**Kick-off: tongue and groove plane**

Joiners who repair old floors and panelling need to match 5/16 inch joints on site, often on a few boards where setting up a machine isn't worth it. We want a hand-pushed plane that cuts both halves of the joint along board edges. Expect 2,000 a year, at a works cost of no more than 95 euros.

**The joint**
- Tongue and groove 7.94 mm thick, each within 0.2 mm, going together by hand with room for glue.
- Both 8 mm deep, within 0.5 mm; the plane stops cutting by itself.
- Boards are 22 mm, planed to within 0.3 mm. The joint lies within 0.5 mm of the middle, and joined faces are flush within 0.2 mm.

**In use**
- Changing from tongue to groove takes under ten seconds, without tools, loose pieces or a finger force above 15 N.
- The fence shakes no more than 0.2 mm at its ends.
- Allow for a 300 N push, 200 N down at the front hand, and 150 N of side pressure on the fence, beside the cut and halfway up its face.
- Cutting edges come out for sharpening on ordinary stones and go back without tools. Finger tightening, about 0.6 N m, must hold them against the full push. Shavings are set between 0.1 and 0.4 mm. The edge must last in oak.

**Carrying and keeping**
- No more than 1.3 kg.
- It goes in a 310 x 160 x 60 mm box, set for either cut.
- It lives in damp workshops and vans, with an occasional wipe of oil.

Layout, materials, processes and suppliers are open.

---

**What the joint asks of the tool**

A tongue needs two shoulders and a groove needs one slot. One 8 mm cutter could make the tongue in two passes, one from each face, but the boards vary by 0.3 mm and all of that would land in the tongue, which is allowed 0.2 mm. So two cutters work side by side, and the iron between them sets the tongue.

That iron is a rib 7.84 mm thick, with a cutter against each side. The cutters are 8.06 mm wide, so the groove is 0.22 mm wider than the tongue. For grooving, one cutter works alone.

**Moving the board by one cutter**

Cutter centres stand 7.95 mm from the rib's middle, so the fence must move 7.95 mm between cuts. A fence sliding on two arms could do it, but the user would have to set the same distance every time, to within 0.2 mm and in ten seconds. Two separate planes would avoid that, at the cost of a second body.

Instead the fence swings end for end on a pivot 4 mm off its own centre line. Its faces stand 7.225 and 15.175 mm from the pivot, so half a turn moves the working face 7.95 mm. For the tongue, the face is 11.1 mm from the rib's middle. For the groove, it is 11.1 mm from the far cutter's middle, and covers the near cutter. The joint is thus centred on a 22.2 mm board.

The fence's rails lie 1.5 mm below the soles, so they pass under cutting edges that project 0.2 mm. Only the hub and two latch pads rise higher, and they stay clear of the edges.

**Locking the fence**

The latch sits 87 mm ahead of the pivot. Side pressure of 150 N acts 24 mm ahead of the pivot, so the latch takes 150 x 24 / 87 = 41 N and the pivot 109 N. A sprung ball in a 45 degree seat would need about 41 N of spring force. A 3.99 mm pin carries the load across its width and needs only a light spring.

The pin enters the fence by 2.5 mm and lifts 3.5 mm. The spring, of 0.6 mm wire with 3.5 working coils, has a rate of about 1.4 N/mm. Squeezed from 11 to 4.4 mm at full lift, it pushes back with about 9.5 N. A ramp beside each latch hole lifts the pin if the user lets go early, provided the fence's narrow side leads the swing.

The pivot is a shoulder screw with a 7.99 mm shank in an 8.00 mm bore. Its shoulder is 10.15 mm long in a bore 10 mm long, so it can be tight in the fence and still turn. Bores and latch slots may come out 0.015 mm wide, and the shafts no thinner than drawn, so no fit has more than 0.01 + 0.015 = 0.025 mm of play.

**One roof stops both cuts**

An adjustable depth stop would add pieces for a depth that never changes. Instead, a channel 8.24 mm wide and 7.9 mm deep runs between the runners. In tonguing, the tongue rises to its roof; in grooving, the edge of the board beside the groove does. With the cutters 0.2 mm below the soles, both cuts end at 8.1 mm. The far runner is milled back to 11 mm from the centre, 1 mm clear of the groove's outer wall.

**Holding a narrow cutter with fingers**

A screw pressing straight on the cutter would leave its edge loose. A lever cap presses at two points: the thumbscrew 46 mm up from the edge, and a toe 6 to 9.6 mm up. Both are over the bed. The pivot is 23 mm up, so the toe gets about 1.5 times the screw's force.

At 0.6 N m a dry M5 thread gives about 0.6 / (0.2 x 0.005) = 600 N, which puts about 1,500 N on the bed. The 300 N push tries to slide the cutter up its 45 degree bed with 212 N. With friction of 0.15, the clamp resists with 225 N at the bed alone.

An oiled thread gives about 850 N, hence 1,290 N at the toe and 2,140 N at the cap's pivot. One 6 mm pin carries both caps. Taking each load on the cutter's centre line, 4.03 mm from the rib, the pin bends to 2,140 x 4.03 / 21.2 = about 405 MPa. It is 23MnB4 bolt steel, which yields at about 420 MPa drawn but can still be flared at the ends.

A depth adjuster would cost more pieces. The user taps the cutter instead. A ridge on the bed runs in a keyway in the cutter's back and keeps it within 0.04 mm of the rib there.

The cutters are O1 tool steel at 60 HRC. A 28 degree bevel on a 45 degree bed leaves 17 degrees of clearance. The keyway is central, so one cutter fits both sides.

**Iron, and where to leave it out**

Bronze would not rust, but it is 22% denser than iron. With about 1 kg of iron in the castings, the plane would pass 1.3 kg, and the metal costs more. Grey iron suits the fence. The body is ductile iron (EN-GJS-500-7), since its rib could snap in grey. The closed grip is cored to walls of about 4 mm, which saves about 0.14 kg, and the fence's web has windows. The caps bend hard behind the toe, so they are ductile iron.

**Making 2,000 a year**

That number pays for patterns and jigs, but hardly for dies.

- **Body:** sand cast, parted on its centre plane, with 1.5 degrees of draft. Soles, channel, beds and seats are milled, the bores for the fence's pivot and latch pin are reamed, and the rest is japanned against damp.
- **Fence:** sand cast, parted under its web. Both faces are milled, with a 2 mm bevel under the wide side. Its three holes are made in one set-up, and the latch slots finish-milled.
- **Caps:** cast as a left and a right, then milled towards the rib and ground at the toe.
- **Cutters:** laser cut with stock, grooved, hardened and ground.
- **Screws, latch pin, collar and cap pivot:** turned from bar. Thumbscrews are brass; the others are steel. The latch pin and the fence screw's shank are then ground.
- **Knob:** turned rosewood, lacquered.
- **Bought:** a DIN 6799 clip and a DIN 964 M6 x 45 knob screw. The spring is coiled to order.

**Building it up**

Collar and spring go between the latch lugs, the pin drops through, and the clip snaps on under the collar. The fence comes up from below and its screw down from above. The caps are held beside the rib, their pin is pressed through, and its ends are flared. Knob and knob screw follow, then the cutters, and last the thumbscrews.

**Check against the brief**

- **Thickness within 0.2 mm:** met as drawn. The groove is 8.06 mm; the tongue is 7.84 mm, or an estimated 7.96 mm at most with the cutters clamped askew.
- **Room for glue:** met as drawn at the tongue's sides. It is 0.22 mm with the cutters against the rib, and 8.06 - (7.84 + 0.12) = 0.10 mm at worst if they are askew. A rib of the full 7.94 mm would leave 0.12 mm, and nothing at worst. The user must still press the cutters home, since the centring counts on it.
- **Depth:** met, 8.0 to 8.3 mm over the shaving range, where 7.5 to 8.5 mm is allowed. Tongue and groove are equally deep, so there is no spare room at the tongue's tip. That stays open: cutters reset from 0.4 to 0.1 mm between the cuts would hold the joint 8.3 - 8.0 = 0.3 mm apart, so a way to shorten the tongue must be worked out.
- **Centring:** met as drawn, but only by a hair at worst. It is 0.25 mm off on a 21.7 mm board, plus up to an estimated 0.175 mm from fence play, hence 0.425 mm with the cutters against the rib. A far cutter askew by 0.06 mm makes that 0.485 mm in the groove, against 0.5 mm. That leaves too little for machining errors, so the fence's pivot and latch must move 0.1 mm towards the rib, which centres the joint on a 22 mm board and takes 0.1 mm off; the model doesn't have this yet.
- **Flush faces:** no offset as drawn between the faces that ran along the fence, with the tongue in the middle of the groove; to be tested on cut joints. The tongue can slip (8.06 - 7.84) / 2 = 0.11 mm either way in the groove. A far cutter reset askew between the cuts adds 0.12 / 2 = 0.06 mm, so 0.17 mm before any error in the fence's 7.95 mm shift. Only 0.03 mm is left for that, so the tolerances of its faces and latch holes must be worked out.
- **Changeover:** no tools or loose pieces, and about 9.5 N at the finger, where 15 N is allowed. The time is to be tested.
- **Fence shake:** missed, up and down. Sideways, I estimate 0.14 mm with 0.02 mm of play in each fit, but about 0.26 mm with ordinary machining tolerances. The board presses the play to one side in use. Reamed bores, finish-milled latch slots and ground pins keep each fit's play to 0.025 mm, hence 0.14 x 0.025 / 0.02 = 0.175 mm sideways, at some cost. But that play also lets the pivot tilt in its 10 mm bore, so the fence's ends, 93 mm away, can nod 2 x 93 x 0.025 / 10 = 0.47 mm, and the pivot's 0.15 mm of end play adds to it. A wider seat for the fence, without end play, has to be worked out; the model doesn't have it yet. These are estimates, so the shake must be measured both sideways and up and down.
- **Loads:** to be tested. With an oiled thread and a 300 N push, I estimate 190 MPa in the rib. Grey iron breaks at about 250 MPa, so pliers on a thumbscrew could crack it, and if it snapped mid-push, a hand could meet the edges. The body's ductile iron yields at about 320 MPa and bends first, but costs more. The cap pin's reserve is thin, 420 - 405 = 15 MPa on estimates, so a thicker one must be worked out before release; at 7 mm it would bend to 2,140 x 4.03 / 33.7 = 256 MPa.
- **Cutters:** they come out and go back without tools, O1 steel sharpens on ordinary stones, and any shaving from 0.1 to 0.4 mm can be set by tapping. The grip of the clamp and edge life in oak are to be tested.
- **Mass:** met, 1.16 kg against 1.3 kg.
- **Box:** met, 275 x 142 mm, and 50 mm wide at most, when set for tonguing, in a box of 310 x 160 x 60 mm.
- **Damp:** japan, lacquer and blackening help, but soles, beds, fence faces and cutters are bare and need the oil.
- **Cost:** not costed. Sand-cast iron, the shared cutter and thumbscrew, the single cap pin and the missing adjusters serve it; the ductile body and the fence's closer fits count against it.

One more weakness: the plane can't stand on its fence, and must always be laid down. Set for grooving, it would barely stand on a square-edged fence, with its centre of mass an estimated 0.9 mm inside the edge, and could topple onto a foot. The 2 mm bevel under the fence's wide side puts its centre of mass 2 - 0.9 = 1.1 mm outside.

**Next**

All three steps hold up the plane's release:

1. Work out the fence's seat, position and tolerances, the cap pin and the room at the tongue's tip, and cost the plane with them, the close fits and the ductile body against the 95 euros.
2. Pour the body, and load-test it and the clamp's grip.
3. Cut trial joints, measure the fence's shake, test edge life in oak and time the changeover.

design.py (build123d, millimetres) builds the pieces and their assembly, and ends with product, the parts list, where each made piece names the folder of its shop programs. Its other words: bodies: what moves as one, the first standing still; joins: how the copies of a body hold; joints: a tree, each at 0 in the pose drawn; after: joints that move first; holds_by: the pair that keeps a setting, or hand, or load; lifted: off the floor for this move; stops: copies that meet at the end of a range; springs: their two ends; order: each copy with the way it comes from, and how far; show: about six seconds of the product at work; set: formed after fitting; comes_out: pulls right out; yearly: how many are made in a year; spec: the ratings, loads, sizes and flows of such a product.

FILE: design.py
"""Swing-fence tongue and groove plane, upright, with its fence latched for grooving."""
import functools
import math

from build123d import *


# The joint that it cuts
BOARD = 22.2
TONGUE = 7.84  # 5/16 inch less 0.1, since cutters clamped askew widen it; also the width of the rib between them
GROOVE = TONGUE + 0.22  # the width of a cutter; the difference is room for glue
DEPTH = 7.9
CUTTER_Y = (TONGUE + GROOVE) / 2  # also how far the fence's face shifts

# Castings
DRAFT = 1.5
STOCK, SOLE_STOCK = 1.5, 2.2

# Cutter
BED_ANGLE, BEVEL, SIDE_RELIEF = 45, 28, 3
CUTTER_L, CUTTER_T, CUTTER_CORNER, CUTTER_OUT = 69, 2.8, 1, 85
EDGE_X, CUT = 68.5, 0.2  # the edge stands CUT below the soles
KEYWAY_W, KEYWAY_H = 3, 1  # the groove in its back, as on a plough iron
KEY_W, KEY_H, KEY_U, KEY_END, KEY_RAMP = 2.8, 0.8, 19, 55, 2  # the ridge on the bed that runs in it
KEY_PLAY = 0.04  # at the ridge's inner flank, which keeps the cutter against the rib and so sets the tongue
KEY_Y = CUTTER_Y - KEYWAY_W / 2 + KEY_PLAY

# Fence; its origin is on the pivot, and its wide side is +y
FENCE_L, FENCE_W, FENCE_H = 186, 22.4, 17
NARROW = (FENCE_W - CUTTER_Y) / 2
WIDE = FENCE_W - NARROW
FENCE_MID = (WIDE - NARROW) / 2
HOLLOW_W, HOLLOW_Y = 12.5, FENCE_MID + 1  # the wall on the pivot's side is the thicker
FOOT_BEVEL = 2  # under the wide side, so that the plane can't be stood on its fence, where it could topple
WEB_Z, WEB_T, RECESS_W = 10.5, 4, 15
WINDOW_W, BAR_W, BAR_PITCH, BARS = 11, 5.5, 21.5, 3  # bars between the windows, on each side of the pivot
WINDOWS_FROM, WINDOWS_TO, END_BLOCK = 9, 80.5, 9
REACH = 87  # from the pivot to each latch hole
PAD_D = 10.5
LATCH_SLACK, LATCH_DRILL, LATCH_Z = 0.4, 3.8, 10  # the latch holes are a little long, in line with the fence, so that the pin finds both
HUB_D, HUB_Z, PIVOT_DRILL, PIVOT_TAP = 14, 6.5, 5, 14.5
RAMP_W, RAMP_START, RAMP_ANGLE = 6, 3.5, 40

# Body
TOE, HEEL, SOLE, HALF, SIDE_Z, CROWN_Z = -0.5, 220, 18.5, 11.85, 29.3, 32.7
CHANNEL, FAR_SIDE, FAR_H = TONGUE + 0.4, 11, 11.5  # the far runner is milled to run clear in the groove
PAD_Z, HUB_TOP = SOLE - 0.7, SOLE - 0.15
NOSE_X, NOSE_Z, NOSE_R = 49, 15.8, 17
BED_L, BED_T, BED_KNEE, BED_FOOT = 57.5, 4, 33, (99.5, 28)
NOTCH_U, NOTCH_D = 15, 5.8  # a round-ended notch in the rib, so that the beds join it in solid iron
STOP_U, STOP_V = 50, 1.5  # a shoulder on the rib keeps the slack caps out of the cutters' way
PIVOT_X, PIVOT_Y = 92.5, -BOARD / 2 - NARROW
BOSS_R, BOSS_Z, BOSS_ROOT = 7, 32, 20
LATCH_X = PIVOT_X - REACH
LUG_R, GAP_Z0, GAP_Z1, GAP_Y = 5.3, 23, 32.3, -13
KNOB_X, SEAT_Z, SEAT_R = 12, 36.5, 11.5
SPIGOT_D, SPIGOT_H = 11, 3
RIB_EDGE, FRAME_T, FRAME_EDGE = 3, 7.6, 3.5  # the cutters pass the bow as they come out
# Outlines are x, z and the corner's radius
RIB = [(16, 28, 0), (16, 35.5, 0), (47, 35.5, 35), (79, 51.5, 25), (105, 51.5, 0), (81.5, 28, 0)]
FRAME = [(88, 28, 0), (105, 46, 0), (121, 37, 25), (149, 37, 19), (154, 62.7, 20), (137.5, 99.5, 21), (160, 117.5, 21),
         (188, 109, 0), (185.5, 99.5, 0), (162.5, 106.5, 11), (149.5, 96.5, 11), (164.5, 64.7, 29), (159.5, 37, 1.5),
         (209.5, 37, 15), (213, 66, 0), (226, 58, 0), (235, 49, 0), (226, 39.5, 12), (219.5, 28, 0)]

# Grip, from the heel upward: its front line as x, half width, z, and its back line as x, z
GRIP_FRONT = [(229, 8.8, 41), (218.5, 9.3, 50), (207.5, 10.3, 66), (192, 11, 84.5), (183.5, 10.3, 95), (177, 9.5, 104), (170, 9.5, 113)]
GRIP_BACK = [(266, 42), (270.5, 49), (262, 54), (250, 60), (241.5, 71), (226.5, 93), (211, 106), (202.5, 120), (206.5, 131.5), (212.5, 139), (211, 146)]
GRIP_SECTIONS = 26
GRIP_FOOT = [(31, 209, 218, 2.5), (37, 210, 223.5, 3.6), (43, 211.5, 231, 5.8), (49, 212.5, 238, 8), (55, 212, 236, 7.8), (61, 213, 230, 5)]  # z, front, back, half width
FULLNESS, GRIP_EDGE = 0.76, 1.2
TOP_BALL, HEEL_BALL = (259, 54, 100), (246, 165, 120)  # x, z and radius of the crowns at its two ends
GRIP_X, GRIP_Z, GRIP_LEAN = 212.5, 82.5, 39  # the middle of the grip, and its lean from upright
# The hollow leaves walls of 4: along the grip, its middle across, half length, half width
CORE = [(-72, 5.5, 7.5, 5), (-41, 2.5, 8, 5), (-26, -0.3, 11.5, 6), (-4, 1.7, 11.9, 7), (24, -0.8, 10, 6.8), (42, 0.5, 10.5, 5.2)]
VENT_D, VENT_OFF = 5, -2.5
# Raised scrolls on each cheek: across and along the grip, repeated by a half turn
SCROLLS = [[(0, 7.5), (-1.5, 10), (-3.5, 14), (-3, 18), (0.5, 20.5), (3.8, 18.5), (3, 15.3), (0.3, 15.8)],
           [(-4, 21.5), (-1.5, 23.5), (1.5, 26), (2.5, 29), (0.5, 32), (-2.7, 31), (-2, 27.7)],
           [(1.4, 6), (2, 3.8), (4, 1.5), (4.6, 0), (4, -1.5), (2, -3.8), (1.4, -6)],
           [(2.8, 8), (4.5, 9.5), (5.8, 11.5), (6.3, 14.5)]]
BEAD_R, BEAD_H = 1.1, 0.55
# The chequer round them is crossing rows of small pits, no finer than sand will mould
CHEQUER, CHEQUER_ROWS, CHEQUER_COLUMNS, PIT_R, PIT_DEPTH = 1.5, range(-21, 25), range(-6, 8), 1, 0.2

# Lever cap; x runs up the cutter from its edge, z stands on the cutter's face, and y is 0 on the thumbscrew
# Its outline as cast, with stock on toe and nose
CAP = [(4.5, -1.5, 1.3), (8, -1.5, 1.5), (10.5, 0.8, 4), (22, 1.8, 30), (34, 1.8, 20), (43, 3.6, 0), (43, 10.6, 0), (33, 9.2, 14), (22.3, 16, 6.5), (13, 6.8, 12), (4.5, 2, 2)]
TIP_U, TIP_ANGLE = 6, 45  # the nose is ground to a wedge that lies tight on the cutter and turns the shaving
CAP_PLAY, CAP_OUT, CAP_EDGE, ROCK = 0.1, 1.6, 1, 2.5
CAP_IN, CAP_NECK = GROOVE / 2 - CAP_PLAY, CAP[5][0] + 0.2  # the side that faces the rib is milled as far as the boss
AXLE_U, AXLE_V, AXLE_D = 23, 8.5, 6
AXLE_SEAT, CAP_BORE = AXLE_D - 0.01, AXLE_D + 0.03  # one straight pin is tight in the rib and free in the caps
SCREW_U, CAP_BOSS_D, CAP_BOSS_V0, CAP_BOSS_V1 = 46, 9.5, 2.5, 11.5

# Screws, pins and knob
RUN = 0.01  # play of the fence's pivot and of its latch pin, taken off the shaft; bores and slots may add 0.015
BREAK, RELIEF = 0.3, 2  # broken edges; the groove behind a thread
PIVOT_SLOT, KNOB_SLOT = (1.6, 1.6), (1.6, 2.4)  # width and depth
THUMB_M, THUMB_L, THUMB_D, THUMB_THREAD, THUMB_RIM, THUMB_WAIST, THUMB_DOME = 5, 28.4, 15, 18, 2, 2, 0.4
THUMB_ROOT_D, THUMB_COLLAR_D, THUMB_WAIST_D, KNURL_TEETH, KNURL_DEPTH = 3.8, 7, 12.5, 60, 0.2
FLARE_D, FLARE_RIM, DIMPLE_D = 6.8, 0.3, 4.4  # the ends of the caps' pin are a little wide, since it bears the clamps' full force
AXLE_L = 2 * (CUTTER_Y + CAP_OUT + FLARE_RIM)
CAP_SINK = FLARE_D + 2 * CAP_PLAY
PIVOT_M, PIVOT_D, PIVOT_HEAD_D, PIVOT_HEAD_H = 6, 8, 9.5, 3.5
PIVOT_THREAD, PIVOT_ROOT_D = 11.5, 4.6
PIVOT_SEAT, PIVOT_BORE = BOSS_Z - PIVOT_HEAD_H, PIVOT_HEAD_D + 0.3
PIN_D, PIN_TIP, PIN_NOSE, LIFT = 4, 2.5, 0.8, 3.5
PIN_Z = PAD_Z - PIN_TIP
BUTTON_D, BUTTON_T, BUTTON_DOME, BUTTON_Z, NECK_D, NECK_Z = 9, 1.6, 0.5, 42, 6, SEAT_Z + 0.2
CLIP_D, CLIP_T, CLIP_MOUTH, CLIP_GROOVE_D, CLIP_GROOVE_W = 7, 0.6, 2.7, 3.2, 0.65  # DIN 6799 size 3.2, under the collar
COLLAR_D, COLLAR_T, COLLAR_BORE, COLLAR_Z = 7.5, 0.8, PIN_D + 0.1, GAP_Z0 + CLIP_T
SLEEVE_D, COLLAR_H = 5.4, GAP_Z1 - COLLAR_Z - LIFT  # the collar's sleeve stops the lift
SPRING_D, WIRE, COILS, SPRING_FREE, SPRING_Z = 7, 0.6, 3.5, 11, COLLAR_Z + COLLAR_T
SPRING_L = GAP_Z1 - SPRING_Z
KNOB_M, KNOB_SCREW_L, KNOB_THREAD, KNOB_HEAD_D, KNOB_HEAD_RIM, KNOB_HEAD_DOME = 6, 45, 28, 11, 0.5, 1.5  # DIN 964 M6x45
KNOB_SEAT_D = KNOB_HEAD_D + 2 * KNOB_HEAD_RIM
KNOB_H, KNOB_BORE, SOCKET_D, SOCKET_H = 38.5, 6.6, SPIGOT_D + 0.3, SPIGOT_H + 1.5
KNOB = [(10.6, 0, 0), (12, 4.5, 7), (6, 12.5, 6), (18.6, 23.5, 12), (14, 37, 10.5), (6.2, KNOB_H, 0)]  # radius, height, corner

BED = Pos(EDGE_X, 0, SOLE - CUT) * Rot(0, -BED_ANGLE, 0)
GRIP_PLACE = Pos(GRIP_X, 0, GRIP_Z) * Rot(0, -GRIP_LEAN, 0)
UP = (Align.CENTER, Align.CENTER, Align.MIN)
DOWN = (Align.CENTER, Align.CENTER, Align.MAX)


def on_bed(u, v, y=0):
    """The point u up the cutter from its edge and v above its face."""
    return (BED * Pos(u, y, v)).position


def bed_xz(u, v):
    return on_bed(u, v).X, on_bed(u, v).Z


def outline(corners):
    """A face from corners (x, y, radius)."""
    with BuildSketch() as sketch:
        with BuildLine():
            FilletPolyline([c[:2] for c in corners], radius=[c[2] for c in corners], close=True)
        make_face()
    face = sketch.face()
    return face if face.normal_at().Z > 0 else -face


def slab(corners, thickness, edge=0):
    """A cast plate on the centre plane, drafted to both sides, with its edges rounded."""
    with BuildPart() as plate:
        extrude(outline(corners), thickness / 2)
        draft(plate.faces().sort_by(Axis.Z)[1:-1], Plane.XY, DRAFT)
        if edge:
            fillet(plate.faces().sort_by(Axis.Z)[-1].edges(), edge)
        mirror(about=Plane.XY)
    return Plane.XZ * plate.part


def turned(profile):
    """A solid of revolution from points (radius, z); a third number is the radius of the arc that leads there."""
    with BuildPart() as piece:
        with BuildSketch(Plane.XZ):
            with BuildLine():
                for a, b in zip(profile, profile[1:] + profile[:1]):
                    RadiusArc(a[:2], b[:2], b[2]) if len(b) > 2 and b[2] else Line(a[:2], b[:2])
            make_face()
        revolve(axis=Axis.Z)
    return piece.part


def dome(radius, height):
    """The radius of a dome of that height."""
    return (radius ** 2 + height ** 2) / (2 * height)


def slotted(profile, width, depth):
    with BuildPart() as screw:
        add(turned(profile))
        with Locations((0, 0, max(p[1] for p in profile) - depth)):
            Box(20, width, 5, align=UP, mode=Mode.SUBTRACT)
    return screw.part


@functools.cache
def plain_grip():
    """The near half of the grip, without its ornament."""
    front_line, back_line = Edge.make_spline(GRIP_FRONT), Edge.make_spline([(x, 0, z) for x, z in GRIP_BACK])
    with BuildPart() as part:
        for k in range(GRIP_SECTIONS + 1):
            x, half, z = front_line @ (k / GRIP_SECTIONS)
            front, back = Vector(x, 0, z), back_line @ (k / GRIP_SECTIONS)
            a, f = (back - front).length / 2, FULLNESS
            with BuildSketch(Plane((front + back) / 2, x_dir=back - front, z_dir=(back - front).cross(Vector(0, 1, 0)))):
                with BuildLine():
                    for w in (half, -half):
                        add(Edge.make_spline([(-a, 0), (-f * a, f * w), (0, w), (f * a, f * w), (a, 0)], [(0, 1.1 * w), (0, -1.1 * w)], parameters=[0, 1, 2, 3, 4], scale=False))
                make_face()
        loft()
        for x, z, radius in (TOP_BALL, HEEL_BALL):
            with Locations((x, 0, z)):
                Sphere(radius, rotation=(90, 0, 0), mode=Mode.INTERSECT)
        fillet([edge for face in part.faces().filter_by(GeomType.SPHERE) for edge in face.edges()], GRIP_EDGE)
        split(bisect_by=Plane.XZ)
    return part.part


def on_cheek(across, along):
    """A point of the grip's near cheek, and the normal there."""
    cheek = plain_grip().faces().sort_by(Axis.Y)[0]
    return cheek.find_intersection_points(Axis((GRIP_PLACE * Pos(across, -20, along)).position, (0, 1, 0)))[0]


@functools.cache
def scroll_paths():
    paths = []
    for scroll in SCROLLS:
        sunk = [BEAD_R + 0.2, *[BEAD_R - BEAD_H] * (len(scroll) - 2), BEAD_R + 0.2]
        for turn in (1, -1):
            paths.append(Edge.make_spline([on_cheek(turn * s, turn * t)[0] + Vector(0, depth, 0) for (s, t), depth in zip(scroll, sunk)]))
    return paths


def grip():
    with BuildPart() as part:
        add(plain_grip())
        add([Solid.sweep(Face(Wire.make_circle(BEAD_R, Plane(path @ 0, z_dir=path % 0))), path) for path in scroll_paths()])
        mirror(about=Plane.XZ)
    return part.part


def chequer():
    """The pits in both cheeks, wherever the scrolls leave room."""
    pit = Pos(0, 0, PIT_R - PIT_DEPTH) * Rot(0, -90, 0) * Solid.make_sphere(PIT_R)
    places = [on_cheek(column * CHEQUER, row * CHEQUER) for row in CHEQUER_ROWS for column in CHEQUER_COLUMNS if (row + column) % 2]
    pits = [Plane(spot, z_dir=normal) * pit for spot, normal in places if min(path.distance_to(spot) for path in scroll_paths()) > BEAD_R + PIT_R]
    return pits + [pit.mirror(Plane.XZ) for pit in pits]


@functools.cache
def grip_core():
    """The hollow of the grip, open at the heel and vented through the top; it runs on past both as core prints."""
    with BuildPart() as core:
        for z, middle, a, b in CORE:
            with BuildSketch(Plane.XY.offset(z)):
                with Locations((middle, 0)):
                    Ellipse(a, b)
        loft(ruled=True)
        with Locations((VENT_OFF, 0, CORE[-1][0])):
            Cylinder(VENT_D / 2, 19, align=UP)
    return GRIP_PLACE * core.part


@functools.cache
def body_casting():
    """The body as it is moulded: parted on the centre plane, with its mouth closed and stock on soles, beds and knob seat."""
    foot, top = SOLE - SOLE_STOCK, SEAT_Z + SPIGOT_H
    lug_y, lean = PIVOT_Y - LUG_R, math.tan(math.radians(DRAFT))
    box = lambda z: [(TOE, foot, 0), (HEEL, foot, 0), (HEEL, z, 0), (TOE, z, 0)]
    with BuildPart() as body:
        # Boss of the fence's pivot
        with BuildSketch():
            with Locations((PIVOT_X, PIVOT_Y)):
                Circle(BOSS_R)
            with Locations((PIVOT_X, -TONGUE / 2)):
                Rectangle(BOSS_ROOT, 1)
            make_hull()
        extrude(amount=top)
        add(slab(box(BOSS_Z - PIVOT_Y * lean), 60), mode=Mode.INTERSECT)
        # Sole bar with a crowned back
        with BuildSketch(Plane.YZ.offset(TOE - 1)):
            with BuildLine():
                ThreePointArc((-HALF, SIDE_Z), (0, CROWN_Z), (HALF, SIDE_Z))
                Polyline((HALF, SIDE_Z), (HALF, 0), (-HALF, 0), (-HALF, SIDE_Z))
            make_face()
        extrude(amount=HEEL - TOE + 2)
        # Knob seat, and the block of the latch lugs
        with Locations((KNOB_X, 0, SOLE)):
            Cylinder(SEAT_R, top, align=UP)
        back = 2 * LATCH_X - TOE
        extrude(outline([(TOE, 0, 0), (TOE - lug_y * lean, lug_y, LUG_R), (back + lug_y * lean, lug_y, LUG_R), (back, 0, 0)]), top + 1)
        add(slab(box(top), 60), mode=Mode.INTERSECT)
        # Beds, rib, bow and grip
        under = -CUTTER_T - BED_T
        bed = [(10, STOP_V, 0), (STOP_U, STOP_V, 0), (STOP_U + STOP_V, 0, 0), (BED_L, 0, 0), (BED_L, under, 3), (BED_KNEE, under, 6)]
        add(slab([*[(*bed_xz(u, v), r) for u, v, r in bed], (*BED_FOOT, 0)], 2 * HALF))
        add(slab(RIB, TONGUE, RIB_EDGE))
        add(slab(FRAME, FRAME_T, FRAME_EDGE))
        for z, x0, x1, half in GRIP_FOOT:
            with BuildSketch(Plane.XY.offset(z)):
                with Locations(((x0 + x1) / 2, 0)):
                    Ellipse((x1 - x0) / 2, half)
        loft()
        add(grip())
    return body.part


def make_body():
    with BuildPart() as body:
        add(body_casting())
        add(grip_core(), mode=Mode.SUBTRACT)
        # Soles, the channel for the tongue, and the far side
        with Locations((HEEL / 2, 0, SOLE)):
            Box(HEEL + 4, 60, 5, align=DOWN, mode=Mode.SUBTRACT)
            Box(HEEL + 4, CHANNEL, DEPTH, align=UP, mode=Mode.SUBTRACT)
        with Locations((HEEL / 2, FAR_SIDE, SOLE)):
            Box(HEEL + 4, 2, FAR_H, align=(Align.CENTER, Align.MIN, Align.MIN), mode=Mode.SUBTRACT)
        # Throat and bed on each side of the rib
        for side in (1, -1):
            with BuildSketch(Plane.XZ.offset(side * TONGUE / 2)):
                with BuildLine():
                    nose = CenterArc((NOSE_X, NOSE_Z), NOSE_R, 0, 90)
                    Polyline(nose @ 1, (NOSE_X, 70), bed_xz(CUTTER_L, -CUTTER_T), bed_xz(-1, -CUTTER_T), nose @ 0)
                make_face()
            extrude(amount=30, dir=(0, -side, 0), mode=Mode.SUBTRACT)
            with BuildSketch(Plane.XZ.offset(side * (KEY_Y + KEY_W / 2))):
                Polygon(*[bed_xz(u, v - CUTTER_T) for u, v in ((KEY_U, 0), (KEY_END, 0), (KEY_END - KEY_RAMP, KEY_H), (KEY_U + KEY_RAMP, KEY_H))], align=None)
            extrude(amount=KEY_W / 2, both=True)
        with BuildSketch(Plane(BED * Pos(NOTCH_U / 2, 0, NOTCH_D / 2 - CUTTER_T) * Rot(90, 0, 0))):
            SlotCenterToCenter(NOTCH_U, NOTCH_D)
        extrude(amount=TONGUE / 2, both=True, mode=Mode.SUBTRACT)
        # Knob seat with its spigot, and the gap between the latch lugs
        with BuildSketch(Plane.XY.offset(SEAT_Z)):
            with Locations((KNOB_X, 0)):
                Rectangle(30, 60)
                Circle(SPIGOT_D / 2, mode=Mode.SUBTRACT)
        extrude(amount=5, mode=Mode.SUBTRACT)
        with Locations((LATCH_X, GAP_Y, GAP_Z0)):
            Box(20, 20, GAP_Z1 - GAP_Z0, align=(Align.CENTER, Align.MAX, Align.MIN), mode=Mode.SUBTRACT)
        # Holes; the knob's thread runs through into the channel
        for x, y, d in ((KNOB_X, 0, KNOB_M), (LATCH_X, PIVOT_Y, PIN_D), (PIVOT_X, PIVOT_Y, PIVOT_D)):
            with Locations((x, y, SOLE)):
                Cylinder(d / 2, 25, align=UP, mode=Mode.SUBTRACT)
        with Locations((PIVOT_X, PIVOT_Y, PIVOT_SEAT)):
            Cylinder(PIVOT_BORE / 2, 5, align=UP, mode=Mode.SUBTRACT)
        with Locations(on_bed(AXLE_U, AXLE_V)):
            Cylinder(AXLE_SEAT / 2, 2 * TONGUE, rotation=(90, 0, 0), mode=Mode.SUBTRACT)
        add(chequer(), mode=Mode.SUBTRACT)
    return body.part

@functools.cache
def fence_casting():
    """The fence as it is moulded: parted under its web, with stock on both faces and on the pads."""
    top = HUB_TOP + STOCK
    with BuildPart() as fence:
        with BuildSketch(Plane.XY.offset(WEB_Z)) as plan:
            with Locations((0, FENCE_MID)):
                RectangleRounded(FENCE_L, FENCE_W + 2 * STOCK, 3)
        extrude(amount=FENCE_H - WEB_Z, taper=DRAFT)
        extrude(plan.sketch, -WEB_Z, taper=DRAFT)
        # Channel beneath, recess on top, windows in the web
        with BuildSketch(Plane.XY):
            with Locations((0, HOLLOW_Y)):
                Rectangle(FENCE_L + 4, HOLLOW_W + 1)
        extrude(amount=WEB_Z, taper=3 * DRAFT, mode=Mode.SUBTRACT)
        with BuildSketch(Plane.XY.offset(FENCE_H)):
            with Locations((0, FENCE_MID)):
                RectangleRounded(FENCE_L - 2 * END_BLOCK, RECESS_W, 2)
        extrude(amount=WEB_Z + WEB_T - FENCE_H, taper=10, mode=Mode.SUBTRACT)
        with BuildSketch(Plane.XY.offset(WEB_Z + WEB_T)):
            ends = [WINDOWS_FROM, *(k * BAR_PITCH + side * BAR_W / 2 for k in range(1, BARS + 1) for side in (-1, 1)), WINDOWS_TO]
            for x0, x1 in zip(ends[::2], ends[1::2]):
                with Locations(((x0 + x1) / 2, HOLLOW_Y), (-(x0 + x1) / 2, HOLLOW_Y)):
                    RectangleRounded(x1 - x0, WINDOW_W, 2)
        extrude(amount=-WEB_T, taper=2 * DRAFT, mode=Mode.SUBTRACT)
        # Hub and latch pads
        with BuildSketch(Plane.XY.offset(WEB_Z)) as hub:
            Circle(HUB_D / 2)
        extrude(amount=top - WEB_Z, taper=DRAFT)
        extrude(hub.sketch, HUB_Z - WEB_Z, taper=3 * DRAFT)
        with BuildSketch(Plane.XY.offset(WEB_Z + WEB_T)):
            with Locations((REACH, 0), (-REACH, 0)):
                Circle(PAD_D / 2)
        extrude(amount=top - WEB_Z - WEB_T, taper=DRAFT)
        # Ramps that lead the latch pin up onto the pads
        for end in (1, -1):
            with BuildSketch(Plane(Pos(end * REACH, -RAMP_START, PAD_Z) * Rot(RAMP_ANGLE, 0, 0))):
                Rectangle(RAMP_W, 18)
            extrude(amount=5, taper=-15, mode=Mode.SUBTRACT)
    return fence.part

def make_fence():
    with BuildPart() as fence:
        add(fence_casting())
        with Locations((0, FENCE_MID, HUB_TOP)):
            Box(FENCE_L + 2, FENCE_W, 30, align=DOWN, mode=Mode.INTERSECT)
        split(bisect_by=Plane((0, WIDE - FOOT_BEVEL, 0), z_dir=(0, -1, 1)))
        with Locations((REACH, 0, PAD_Z), (-REACH, 0, PAD_Z)):
            Box(PAD_D + 1, PAD_D + 1, 1, align=UP, mode=Mode.SUBTRACT)
        with BuildSketch(Plane.XY.offset(PAD_Z)):
            with Locations((REACH, 0), (-REACH, 0)):
                SlotOverall(PIN_D + LATCH_SLACK, PIN_D)
        extrude(amount=LATCH_Z - PAD_Z, mode=Mode.SUBTRACT)
        with Locations((REACH, 0, PAD_Z), (-REACH, 0, PAD_Z)):
            Hole(LATCH_DRILL / 2)
        with Locations((0, 0, HUB_TOP)):
            CounterBoreHole(PIVOT_DRILL / 2, PIVOT_M / 2, PIVOT_TAP)
    return fence.part


def cap_casting(side):
    """A lever cap as it is moulded, parted through its boss. side: -1 for the near one, 1 for the far one."""
    with BuildPart() as cap:
        for way, half in ((-side, CAP_IN + STOCK), (side, CAP_OUT)):
            add(slab(CAP, 2 * half, CAP_EDGE).split(Plane((0, 0, 0), z_dir=(0, way, 0))))
        with Locations((SCREW_U, 0, CAP_BOSS_V0)):
            Cylinder(CAP_BOSS_D / 2, CAP_BOSS_V1 - CAP_BOSS_V0, align=UP)
    return cap.part


def make_cap(side):
    with BuildPart() as cap:
        add(cap_casting(side))
        # Toe, nose, and the side that faces the rib
        split(bisect_by=Plane.XY)
        split(bisect_by=Plane(Pos(TIP_U, 0, 0) * Rot(0, -TIP_ANGLE, 0)), keep=Keep.BOTTOM)
        with Locations((CAP_NECK / 2, -side * (CAP_IN + STOCK), 0)):
            Box(CAP_NECK, 2 * STOCK, 40, mode=Mode.SUBTRACT)
        with Locations(Plane((AXLE_U, side * CAP_OUT, AXLE_V), z_dir=(0, side, 0))):
            CounterSinkHole(CAP_BORE / 2, CAP_SINK / 2, counter_sink_angle=90)
        with Locations((SCREW_U, 0, CAP_BOSS_V1)):
            Hole(THUMB_M / 2)
    return cap.part


def make_near_cap():
    return make_cap(-1)


def make_far_cap():
    return make_cap(1)


def make_cutter():
    with BuildPart() as cutter:
        with BuildSketch(Plane.YZ):
            Trapezoid(GROOVE, CUTTER_T, 90 - SIDE_RELIEF, rotation=180, align=(Align.CENTER, Align.MIN))
        extrude(amount=CUTTER_L)
        fillet(cutter.edges().group_by(Axis.X)[-1].sort_by(SortBy.LENGTH)[:2], CUTTER_CORNER)
        split(bisect_by=Plane(Rot(0, BEVEL, 0)))
        with Locations((CUTTER_L / 2, 0, KEYWAY_H - CUTTER_T)):
            Box(CUTTER_L, KEYWAY_W, 2, align=DOWN, mode=Mode.SUBTRACT)
    return cutter.part


def thumbscrew_profile():
    """From the tip: thread, relief, collar, two rims with a waist between, and a low dome."""
    r, rim, root, neck = THUMB_M / 2, THUMB_D / 2, THUMB_ROOT_D / 2, THUMB_THREAD + RELIEF
    z3 = THUMB_L - THUMB_DOME
    z2 = z3 - THUMB_RIM
    z1 = z2 - THUMB_WAIST
    z0 = z1 - THUMB_RIM
    return [(0, 0), (root, 0), (r, r - root), (r, THUMB_THREAD), (root, THUMB_THREAD), (root, neck), (THUMB_COLLAR_D / 2, neck), (THUMB_COLLAR_D / 2, z0),
            (rim - BREAK, z0), (rim, z0 + BREAK), (rim, z1), (THUMB_WAIST_D / 2, z1), (THUMB_WAIST_D / 2, z2), (rim, z2), (rim, z3 - BREAK), (rim - BREAK, z3),
            (0, THUMB_L, -dome(rim - BREAK, THUMB_DOME))]


def make_thumbscrew():
    with BuildPart() as screw:
        add(turned(thumbscrew_profile()))
        # Straight knurl on both rims
        with BuildSketch():
            with PolarLocations(THUMB_D / 2, KNURL_TEETH):
                RegularPolygon(KNURL_DEPTH, 4)
        extrude(amount=THUMB_L, mode=Mode.SUBTRACT)
    return screw.part


def make_cap_pivot():
    """Pressed through the rib; its dimpled ends are then flared into the caps' countersinks."""
    r, flare, dimple, end = AXLE_D / 2, FLARE_D / 2, DIMPLE_D / 2, AXLE_L / 2
    half = [(r, end - FLARE_RIM - flare + r), (flare, end - FLARE_RIM), (flare, end), (dimple, end), (0, end - dimple)]
    return turned([*half, *[(x, -z) for x, z in half[::-1]]])


def fence_screw_profile():
    """A shoulder screw: tight on the fence's hub, free to turn in the body."""
    r, shank, head, shoulder = PIVOT_M / 2, (PIVOT_D - RUN) / 2, PIVOT_HEAD_D / 2, HUB_TOP - PIVOT_SEAT
    tip, root = shoulder - PIVOT_THREAD, PIVOT_ROOT_D / 2
    return [(0, tip), (root, tip), (r, tip + r - root), (r, shoulder - RELIEF), (root, shoulder - RELIEF), (root, shoulder), (shank, shoulder), (shank, 0),
            (head, 0), (head, PIVOT_HEAD_H - BREAK), (head - BREAK, PIVOT_HEAD_H), (0, PIVOT_HEAD_H)]


def make_fence_screw():
    return slotted(fence_screw_profile(), *PIVOT_SLOT)


def latch_pin_profile():
    """z = 0 is its tip."""
    r, top, button = (PIN_D - RUN) / 2, BUTTON_Z - PIN_Z, BUTTON_D / 2
    neck, root, z0 = NECK_Z - PIN_Z, CLIP_GROOVE_D / 2, GAP_Z0 - PIN_Z
    z1 = z0 + CLIP_GROOVE_W
    return [(0, 0), (r - PIN_NOSE, 0), (r, PIN_NOSE, -PIN_NOSE), (r, z0), (root, z0), (root, z1), (r, z1), (r, neck), (NECK_D / 2, neck),
            (NECK_D / 2, top - BUTTON_T), (button, top - BUTTON_T), (button, top - BUTTON_DOME), (0, top, -dome(button, BUTTON_DOME))]


def make_latch_pin():
    return turned(latch_pin_profile())


def make_latch_clip():
    with BuildPart() as clip:
        Cylinder(CLIP_D / 2, CLIP_T, align=UP)
        Hole(CLIP_GROOVE_D / 2)
        Box(CLIP_D, CLIP_MOUTH, CLIP_T, align=(Align.MIN, Align.CENTER, Align.MIN), mode=Mode.SUBTRACT)
    return clip.part


def latch_collar_profile():
    bore = COLLAR_BORE / 2
    return [(bore, COLLAR_H), (bore, 0), (COLLAR_D / 2, 0), (COLLAR_D / 2, COLLAR_T), (SLEEVE_D / 2, COLLAR_T), (SLEEVE_D / 2, COLLAR_H)]


def make_latch_collar():
    return turned(latch_collar_profile())


def make_latch_spring():
    # The room that the coils take up
    with BuildPart() as spring:
        Cylinder(SPRING_D / 2, SPRING_L, align=UP)
        Hole(SPRING_D / 2 - WIRE)
    return spring.part


def make_knob():
    with BuildPart() as knob:
        with BuildSketch(Plane.XZ):
            add(outline([(0, 0, 0), *KNOB, (0, KNOB_H, 0)]))
        revolve(axis=Axis.Z)
        with Locations((0, 0, KNOB_H)):
            CounterSinkHole(KNOB_BORE / 2, KNOB_SEAT_D / 2, counter_sink_angle=90)
        Cylinder(SOCKET_D / 2, SOCKET_H, align=UP, mode=Mode.SUBTRACT)
    return knob.part


def make_knob_screw():
    r, head = KNOB_M / 2, KNOB_HEAD_D / 2
    return slotted([(0, -KNOB_SCREW_L), (r, -KNOB_SCREW_L), (r, r - head - KNOB_HEAD_RIM), (head, -KNOB_HEAD_RIM), (head, 0),
                    (0, KNOB_HEAD_DOME, -dome(head, KNOB_HEAD_DOME))], *KNOB_SLOT)


if __name__ == "__main__":
    cutter, thumbscrew = make_cutter(), make_thumbscrew()
    assembly = Compound(children=[
        Location() * make_body(),  # Body-1
        Pos(PIVOT_X, PIVOT_Y, 0) * make_fence(),  # Fence-1
        Pos(PIVOT_X, PIVOT_Y, PIVOT_SEAT) * Rot(0, 0, 50) * make_fence_screw(),  # Fence screw-1
        Pos(LATCH_X, PIVOT_Y, PIN_Z) * make_latch_pin(),  # Latch pin-1
        Pos(LATCH_X, PIVOT_Y, GAP_Z0) * Rot(0, 0, 90) * make_latch_clip(),  # Latch clip-1
        Pos(LATCH_X, PIVOT_Y, COLLAR_Z) * make_latch_collar(),  # Latch collar-1
        Pos(LATCH_X, PIVOT_Y, SPRING_Z) * make_latch_spring(),  # Latch spring-1
        *[BED * Pos(0, side * CUTTER_Y, 0) * cutter for side in (-1, 1)],  # Cutter
        BED * Pos(0, -CUTTER_Y, 0) * make_near_cap(),  # Near cap-1
        BED * Pos(0, CUTTER_Y, 0) * make_far_cap(),  # Far cap-1
        *[BED * Pos(SCREW_U, side * CUTTER_Y, 0) * thumbscrew for side in (-1, 1)],  # Thumbscrew
        BED * Pos(AXLE_U, 0, AXLE_V) * Rot(90, 0, 0) * make_cap_pivot(),  # Cap pivot-1
        Pos(KNOB_X, 0, SEAT_Z) * make_knob(),  # Knob-1
        Pos(KNOB_X, 0, SEAT_Z + KNOB_H) * Rot(0, 0, -22) * make_knob_screw(),  # Knob screw-1
    ])


def thread(male, d, pitch, start, end):
    return {"male": male, "d": d, "pitch": pitch, "from": start, "to": end}


UP_BED, OFF_BED = on_bed(1, 0) - on_bed(0, 0), on_bed(0, 1) - on_bed(0, 0)
CLAMPS = (("near", -1, "Near cap-1", "Thumbscrew-1", "Cutter-1"), ("far", 1, "Far cap-1", "Thumbscrew-2", "Cutter-2"))
STEEL = {"material": "free-cutting steel 11SMnPb30", "finish": "blackened steel"}
LEVER_CAP = {"material": "ductile iron", "finish": "black paint", "threads": [thread(False, THUMB_M, 0.8, [SCREW_U, 0, CAP_BOSS_V0], [SCREW_U, 0, CAP_BOSS_V1])]}

product = {
    "name": "Swing-fence tongue and groove plane",
    "yearly": 2000,
    "pieces": {
        "Body": {"folder": "body", "material": "ductile iron", "finish": "black paint"},  # EN-GJS-500-7; soles, beds and bores are left bare
        "Fence": {"folder": "fence", "material": "cast iron", "finish": "cast iron", "inside": "black paint",  # japanned but for its milled faces
                  "threads": [thread(False, PIVOT_M, 1, [0, 0, HUB_Z], [0, 0, HUB_TOP])]},
        "Fence screw": {"folder": "fence_screw", **STEEL,
                        "threads": [thread(True, PIVOT_M, 1, [0, 0, HUB_TOP - PIVOT_SEAT - PIVOT_THREAD], [0, 0, HUB_TOP - PIVOT_SEAT - RELIEF])]},
        "Latch pin": {"folder": "latch_pin", **STEEL},
        "Latch clip": {"bought": "DIN6799 3.2", "finish": "blackened steel"},
        "Latch collar": {"folder": "latch_collar", **STEEL},
        "Latch spring": {"folder": "latch_spring", "material": "spring steel", "finish": "blackened steel"},
        "Cutter": {"folder": "cutter", "material": "tool steel O1", "finish": "steel"},
        "Near cap": {"folder": "near_cap", **LEVER_CAP},
        "Far cap": {"folder": "far_cap", **LEVER_CAP},
        "Thumbscrew": {"folder": "thumbscrew", "material": "brass C360", "finish": "brass",
                       "threads": [thread(True, THUMB_M, 0.8, [0, 0, 0], [0, 0, THUMB_THREAD])]},
        "Cap pivot": {"folder": "cap_pivot", "material": "bolt steel 23MnB4", "finish": "blackened steel", "set": True},  # cold-heading bar, annealed and drawn
        "Knob": {"folder": "knob", "material": "rosewood", "finish": "#1a1214 paint"},  # a dark lacquer
        "Knob screw": {"bought": "DIN 964 M6x45 slotted raised countersunk screw", "material": "steel", "finish": "nickel", "grams": 10,
                       "threads": [thread(True, KNOB_M, 1, [0, 0, -KNOB_SCREW_L], [0, 0, KNOB_THREAD - KNOB_SCREW_L])]},
    },
    "bodies": {
        "frame": ["Body-1"],
        "fence": ["Fence-1", "Fence screw-1"],
        "latch": ["Latch pin-1", "Latch clip-1", "Latch collar-1"],  # the collar is loose on the pin, and only the spring keeps it on the clip
        **{f"{name} {part}": [copy] for name, _, *copies in CLAMPS for part, copy in zip(("cap", "thumbscrew", "cutter"), copies)},
    },
    "joins": [["Latch clip-1", "Latch pin-1", "snap"], ["Cap pivot-1", "Body-1", "press"]],
    "joints": [
        {"name": "latch", "type": "slide", "on": "frame", "moves": "latch", "at": [LATCH_X, PIVOT_Y, GAP_Z0], "axis": [0, 0, 1], "range": [0, LIFT]},
        {"name": "swing", "type": "hinge", "on": "frame", "moves": "fence", "at": [PIVOT_X, PIVOT_Y, SOLE], "axis": [0, 0, 1],
         "after": {"latch": LIFT}, "holds_by": ["Latch pin-1", "Fence-1"], "lifted": True},
        *[joint for name, side, cap, screw, cutter in CLAMPS for joint in (
            {"name": f"{name} rock", "type": "hinge", "on": "frame", "moves": f"{name} cap", "at": on_bed(AXLE_U, AXLE_V, side * CUTTER_Y),
             "axis": [0, 1, 0], "range": [0, ROCK], "after": {f"{name} clamp": 1080}, "holds_by": [screw, cutter]},
            {"name": f"{name} clamp", "type": "screw", "on": f"{name} cap", "moves": f"{name} thumbscrew", "at": on_bed(SCREW_U, 0, side * CUTTER_Y),
             "axis": OFF_BED, "pitch": 0.8, "range": [0, 5400], "comes_out": True},
            # Only friction under toe and thumbscrew holds a cutter: it has no stop, and can be tapped down past 0 for a thicker shaving
            {"name": f"{name} depth", "type": "slide", "on": "frame", "moves": f"{name} cutter", "at": on_bed(AXLE_U, 0, side * CUTTER_Y),
             "axis": UP_BED, "range": [0, CUTTER_OUT], "after": {f"{name} clamp": 360}, "comes_out": True, "holds_by": [screw, cutter]})],
    ],
    "stops": [{"joint": "latch", "at": 0, "between": ["Latch clip-1", "Body-1"]}, {"joint": "latch", "at": LIFT, "between": ["Latch collar-1", "Body-1"]},
              *[{"joint": f"{name} rock", "at": ROCK, "between": [cap, "Body-1"]} for name, _, cap, *_ in CLAMPS]],
    "springs": [{"copy": "Latch spring-1", "from": ["latch", [LATCH_X, PIVOT_Y, SPRING_Z]], "to": ["frame", [LATCH_X, PIVOT_Y, GAP_Z1]]}],
    "order": [
        {"put": ["Body-1"]},
        {"group": "spring", "steps": [{"put": ["Latch collar-1"]}, {"put": ["Latch spring-1"], "from": [0, 0, 1], "travel": 10}]},
        {"put": ["@spring"], "from": [0, -1, 0], "travel": 20},
        {"put": ["Latch pin-1"], "from": [0, 0, 1], "travel": 30},
        {"put": ["Latch clip-1"], "from": [0, -1, 0], "travel": 15},
        {"put": ["Fence-1"], "from": [0, 0, -1], "travel": 20},
        {"put": ["Fence screw-1"], "from": [0, 0, 1], "travel": 45},
        {"put": ["Near cap-1"], "from": [0, -1, 0], "travel": 25},
        {"put": ["Far cap-1"], "from": [0, 1, 0], "travel": 25},
        {"put": ["Cap pivot-1"], "from": [0, -1, 0], "travel": 30},
        {"put": ["Knob-1"], "from": [0, 0, 1], "travel": 20},
        {"put": ["Knob screw-1"], "from": [0, 0, 1], "travel": 50},
        {"put": ["Cutter-1", "Cutter-2"], "from": UP_BED, "travel": 62},
        {"put": ["Thumbscrew-1", "Thumbscrew-2"], "from": OFF_BED, "travel": 20},
    ],
    "spec": {
        "size": [275, 42, 142], "grams": 1160,
        "loads": [{"on": "Body-1", "newtons": 300, "way": [-1, 0, 0], "at": [GRIP_X, 0, GRIP_Z]},
                  {"on": "Knob-1", "newtons": 200, "way": [0, 0, -1], "at": [KNOB_X, 0, SEAT_Z + KNOB_H]},
                  {"on": "Fence-1", "newtons": 150, "way": [0, -1, 0], "at": [EDGE_X, PIVOT_Y + WIDE, FENCE_H / 2]},
                  *[{"joint": f"{name} clamp", "newton_metres": 0.6} for name, *_ in CLAMPS]],
    },
    "show": [
        {"move": {"latch": LIFT}, "seconds": 0.5},
        {"move": {"swing": 180}, "seconds": 2},
        {"move": {"latch": 0}, "seconds": 0.3},
        {"move": {"near clamp": 720, "far clamp": 720}, "seconds": 0.9},
        {"move": {"near depth": 12, "far depth": 12}, "seconds": 0.7},
        {"move": {"near depth": 0, "far depth": 0}, "seconds": 0.7},
        {"move": {"near clamp": 0, "far clamp": 0}, "seconds": 0.9},
    ],
}
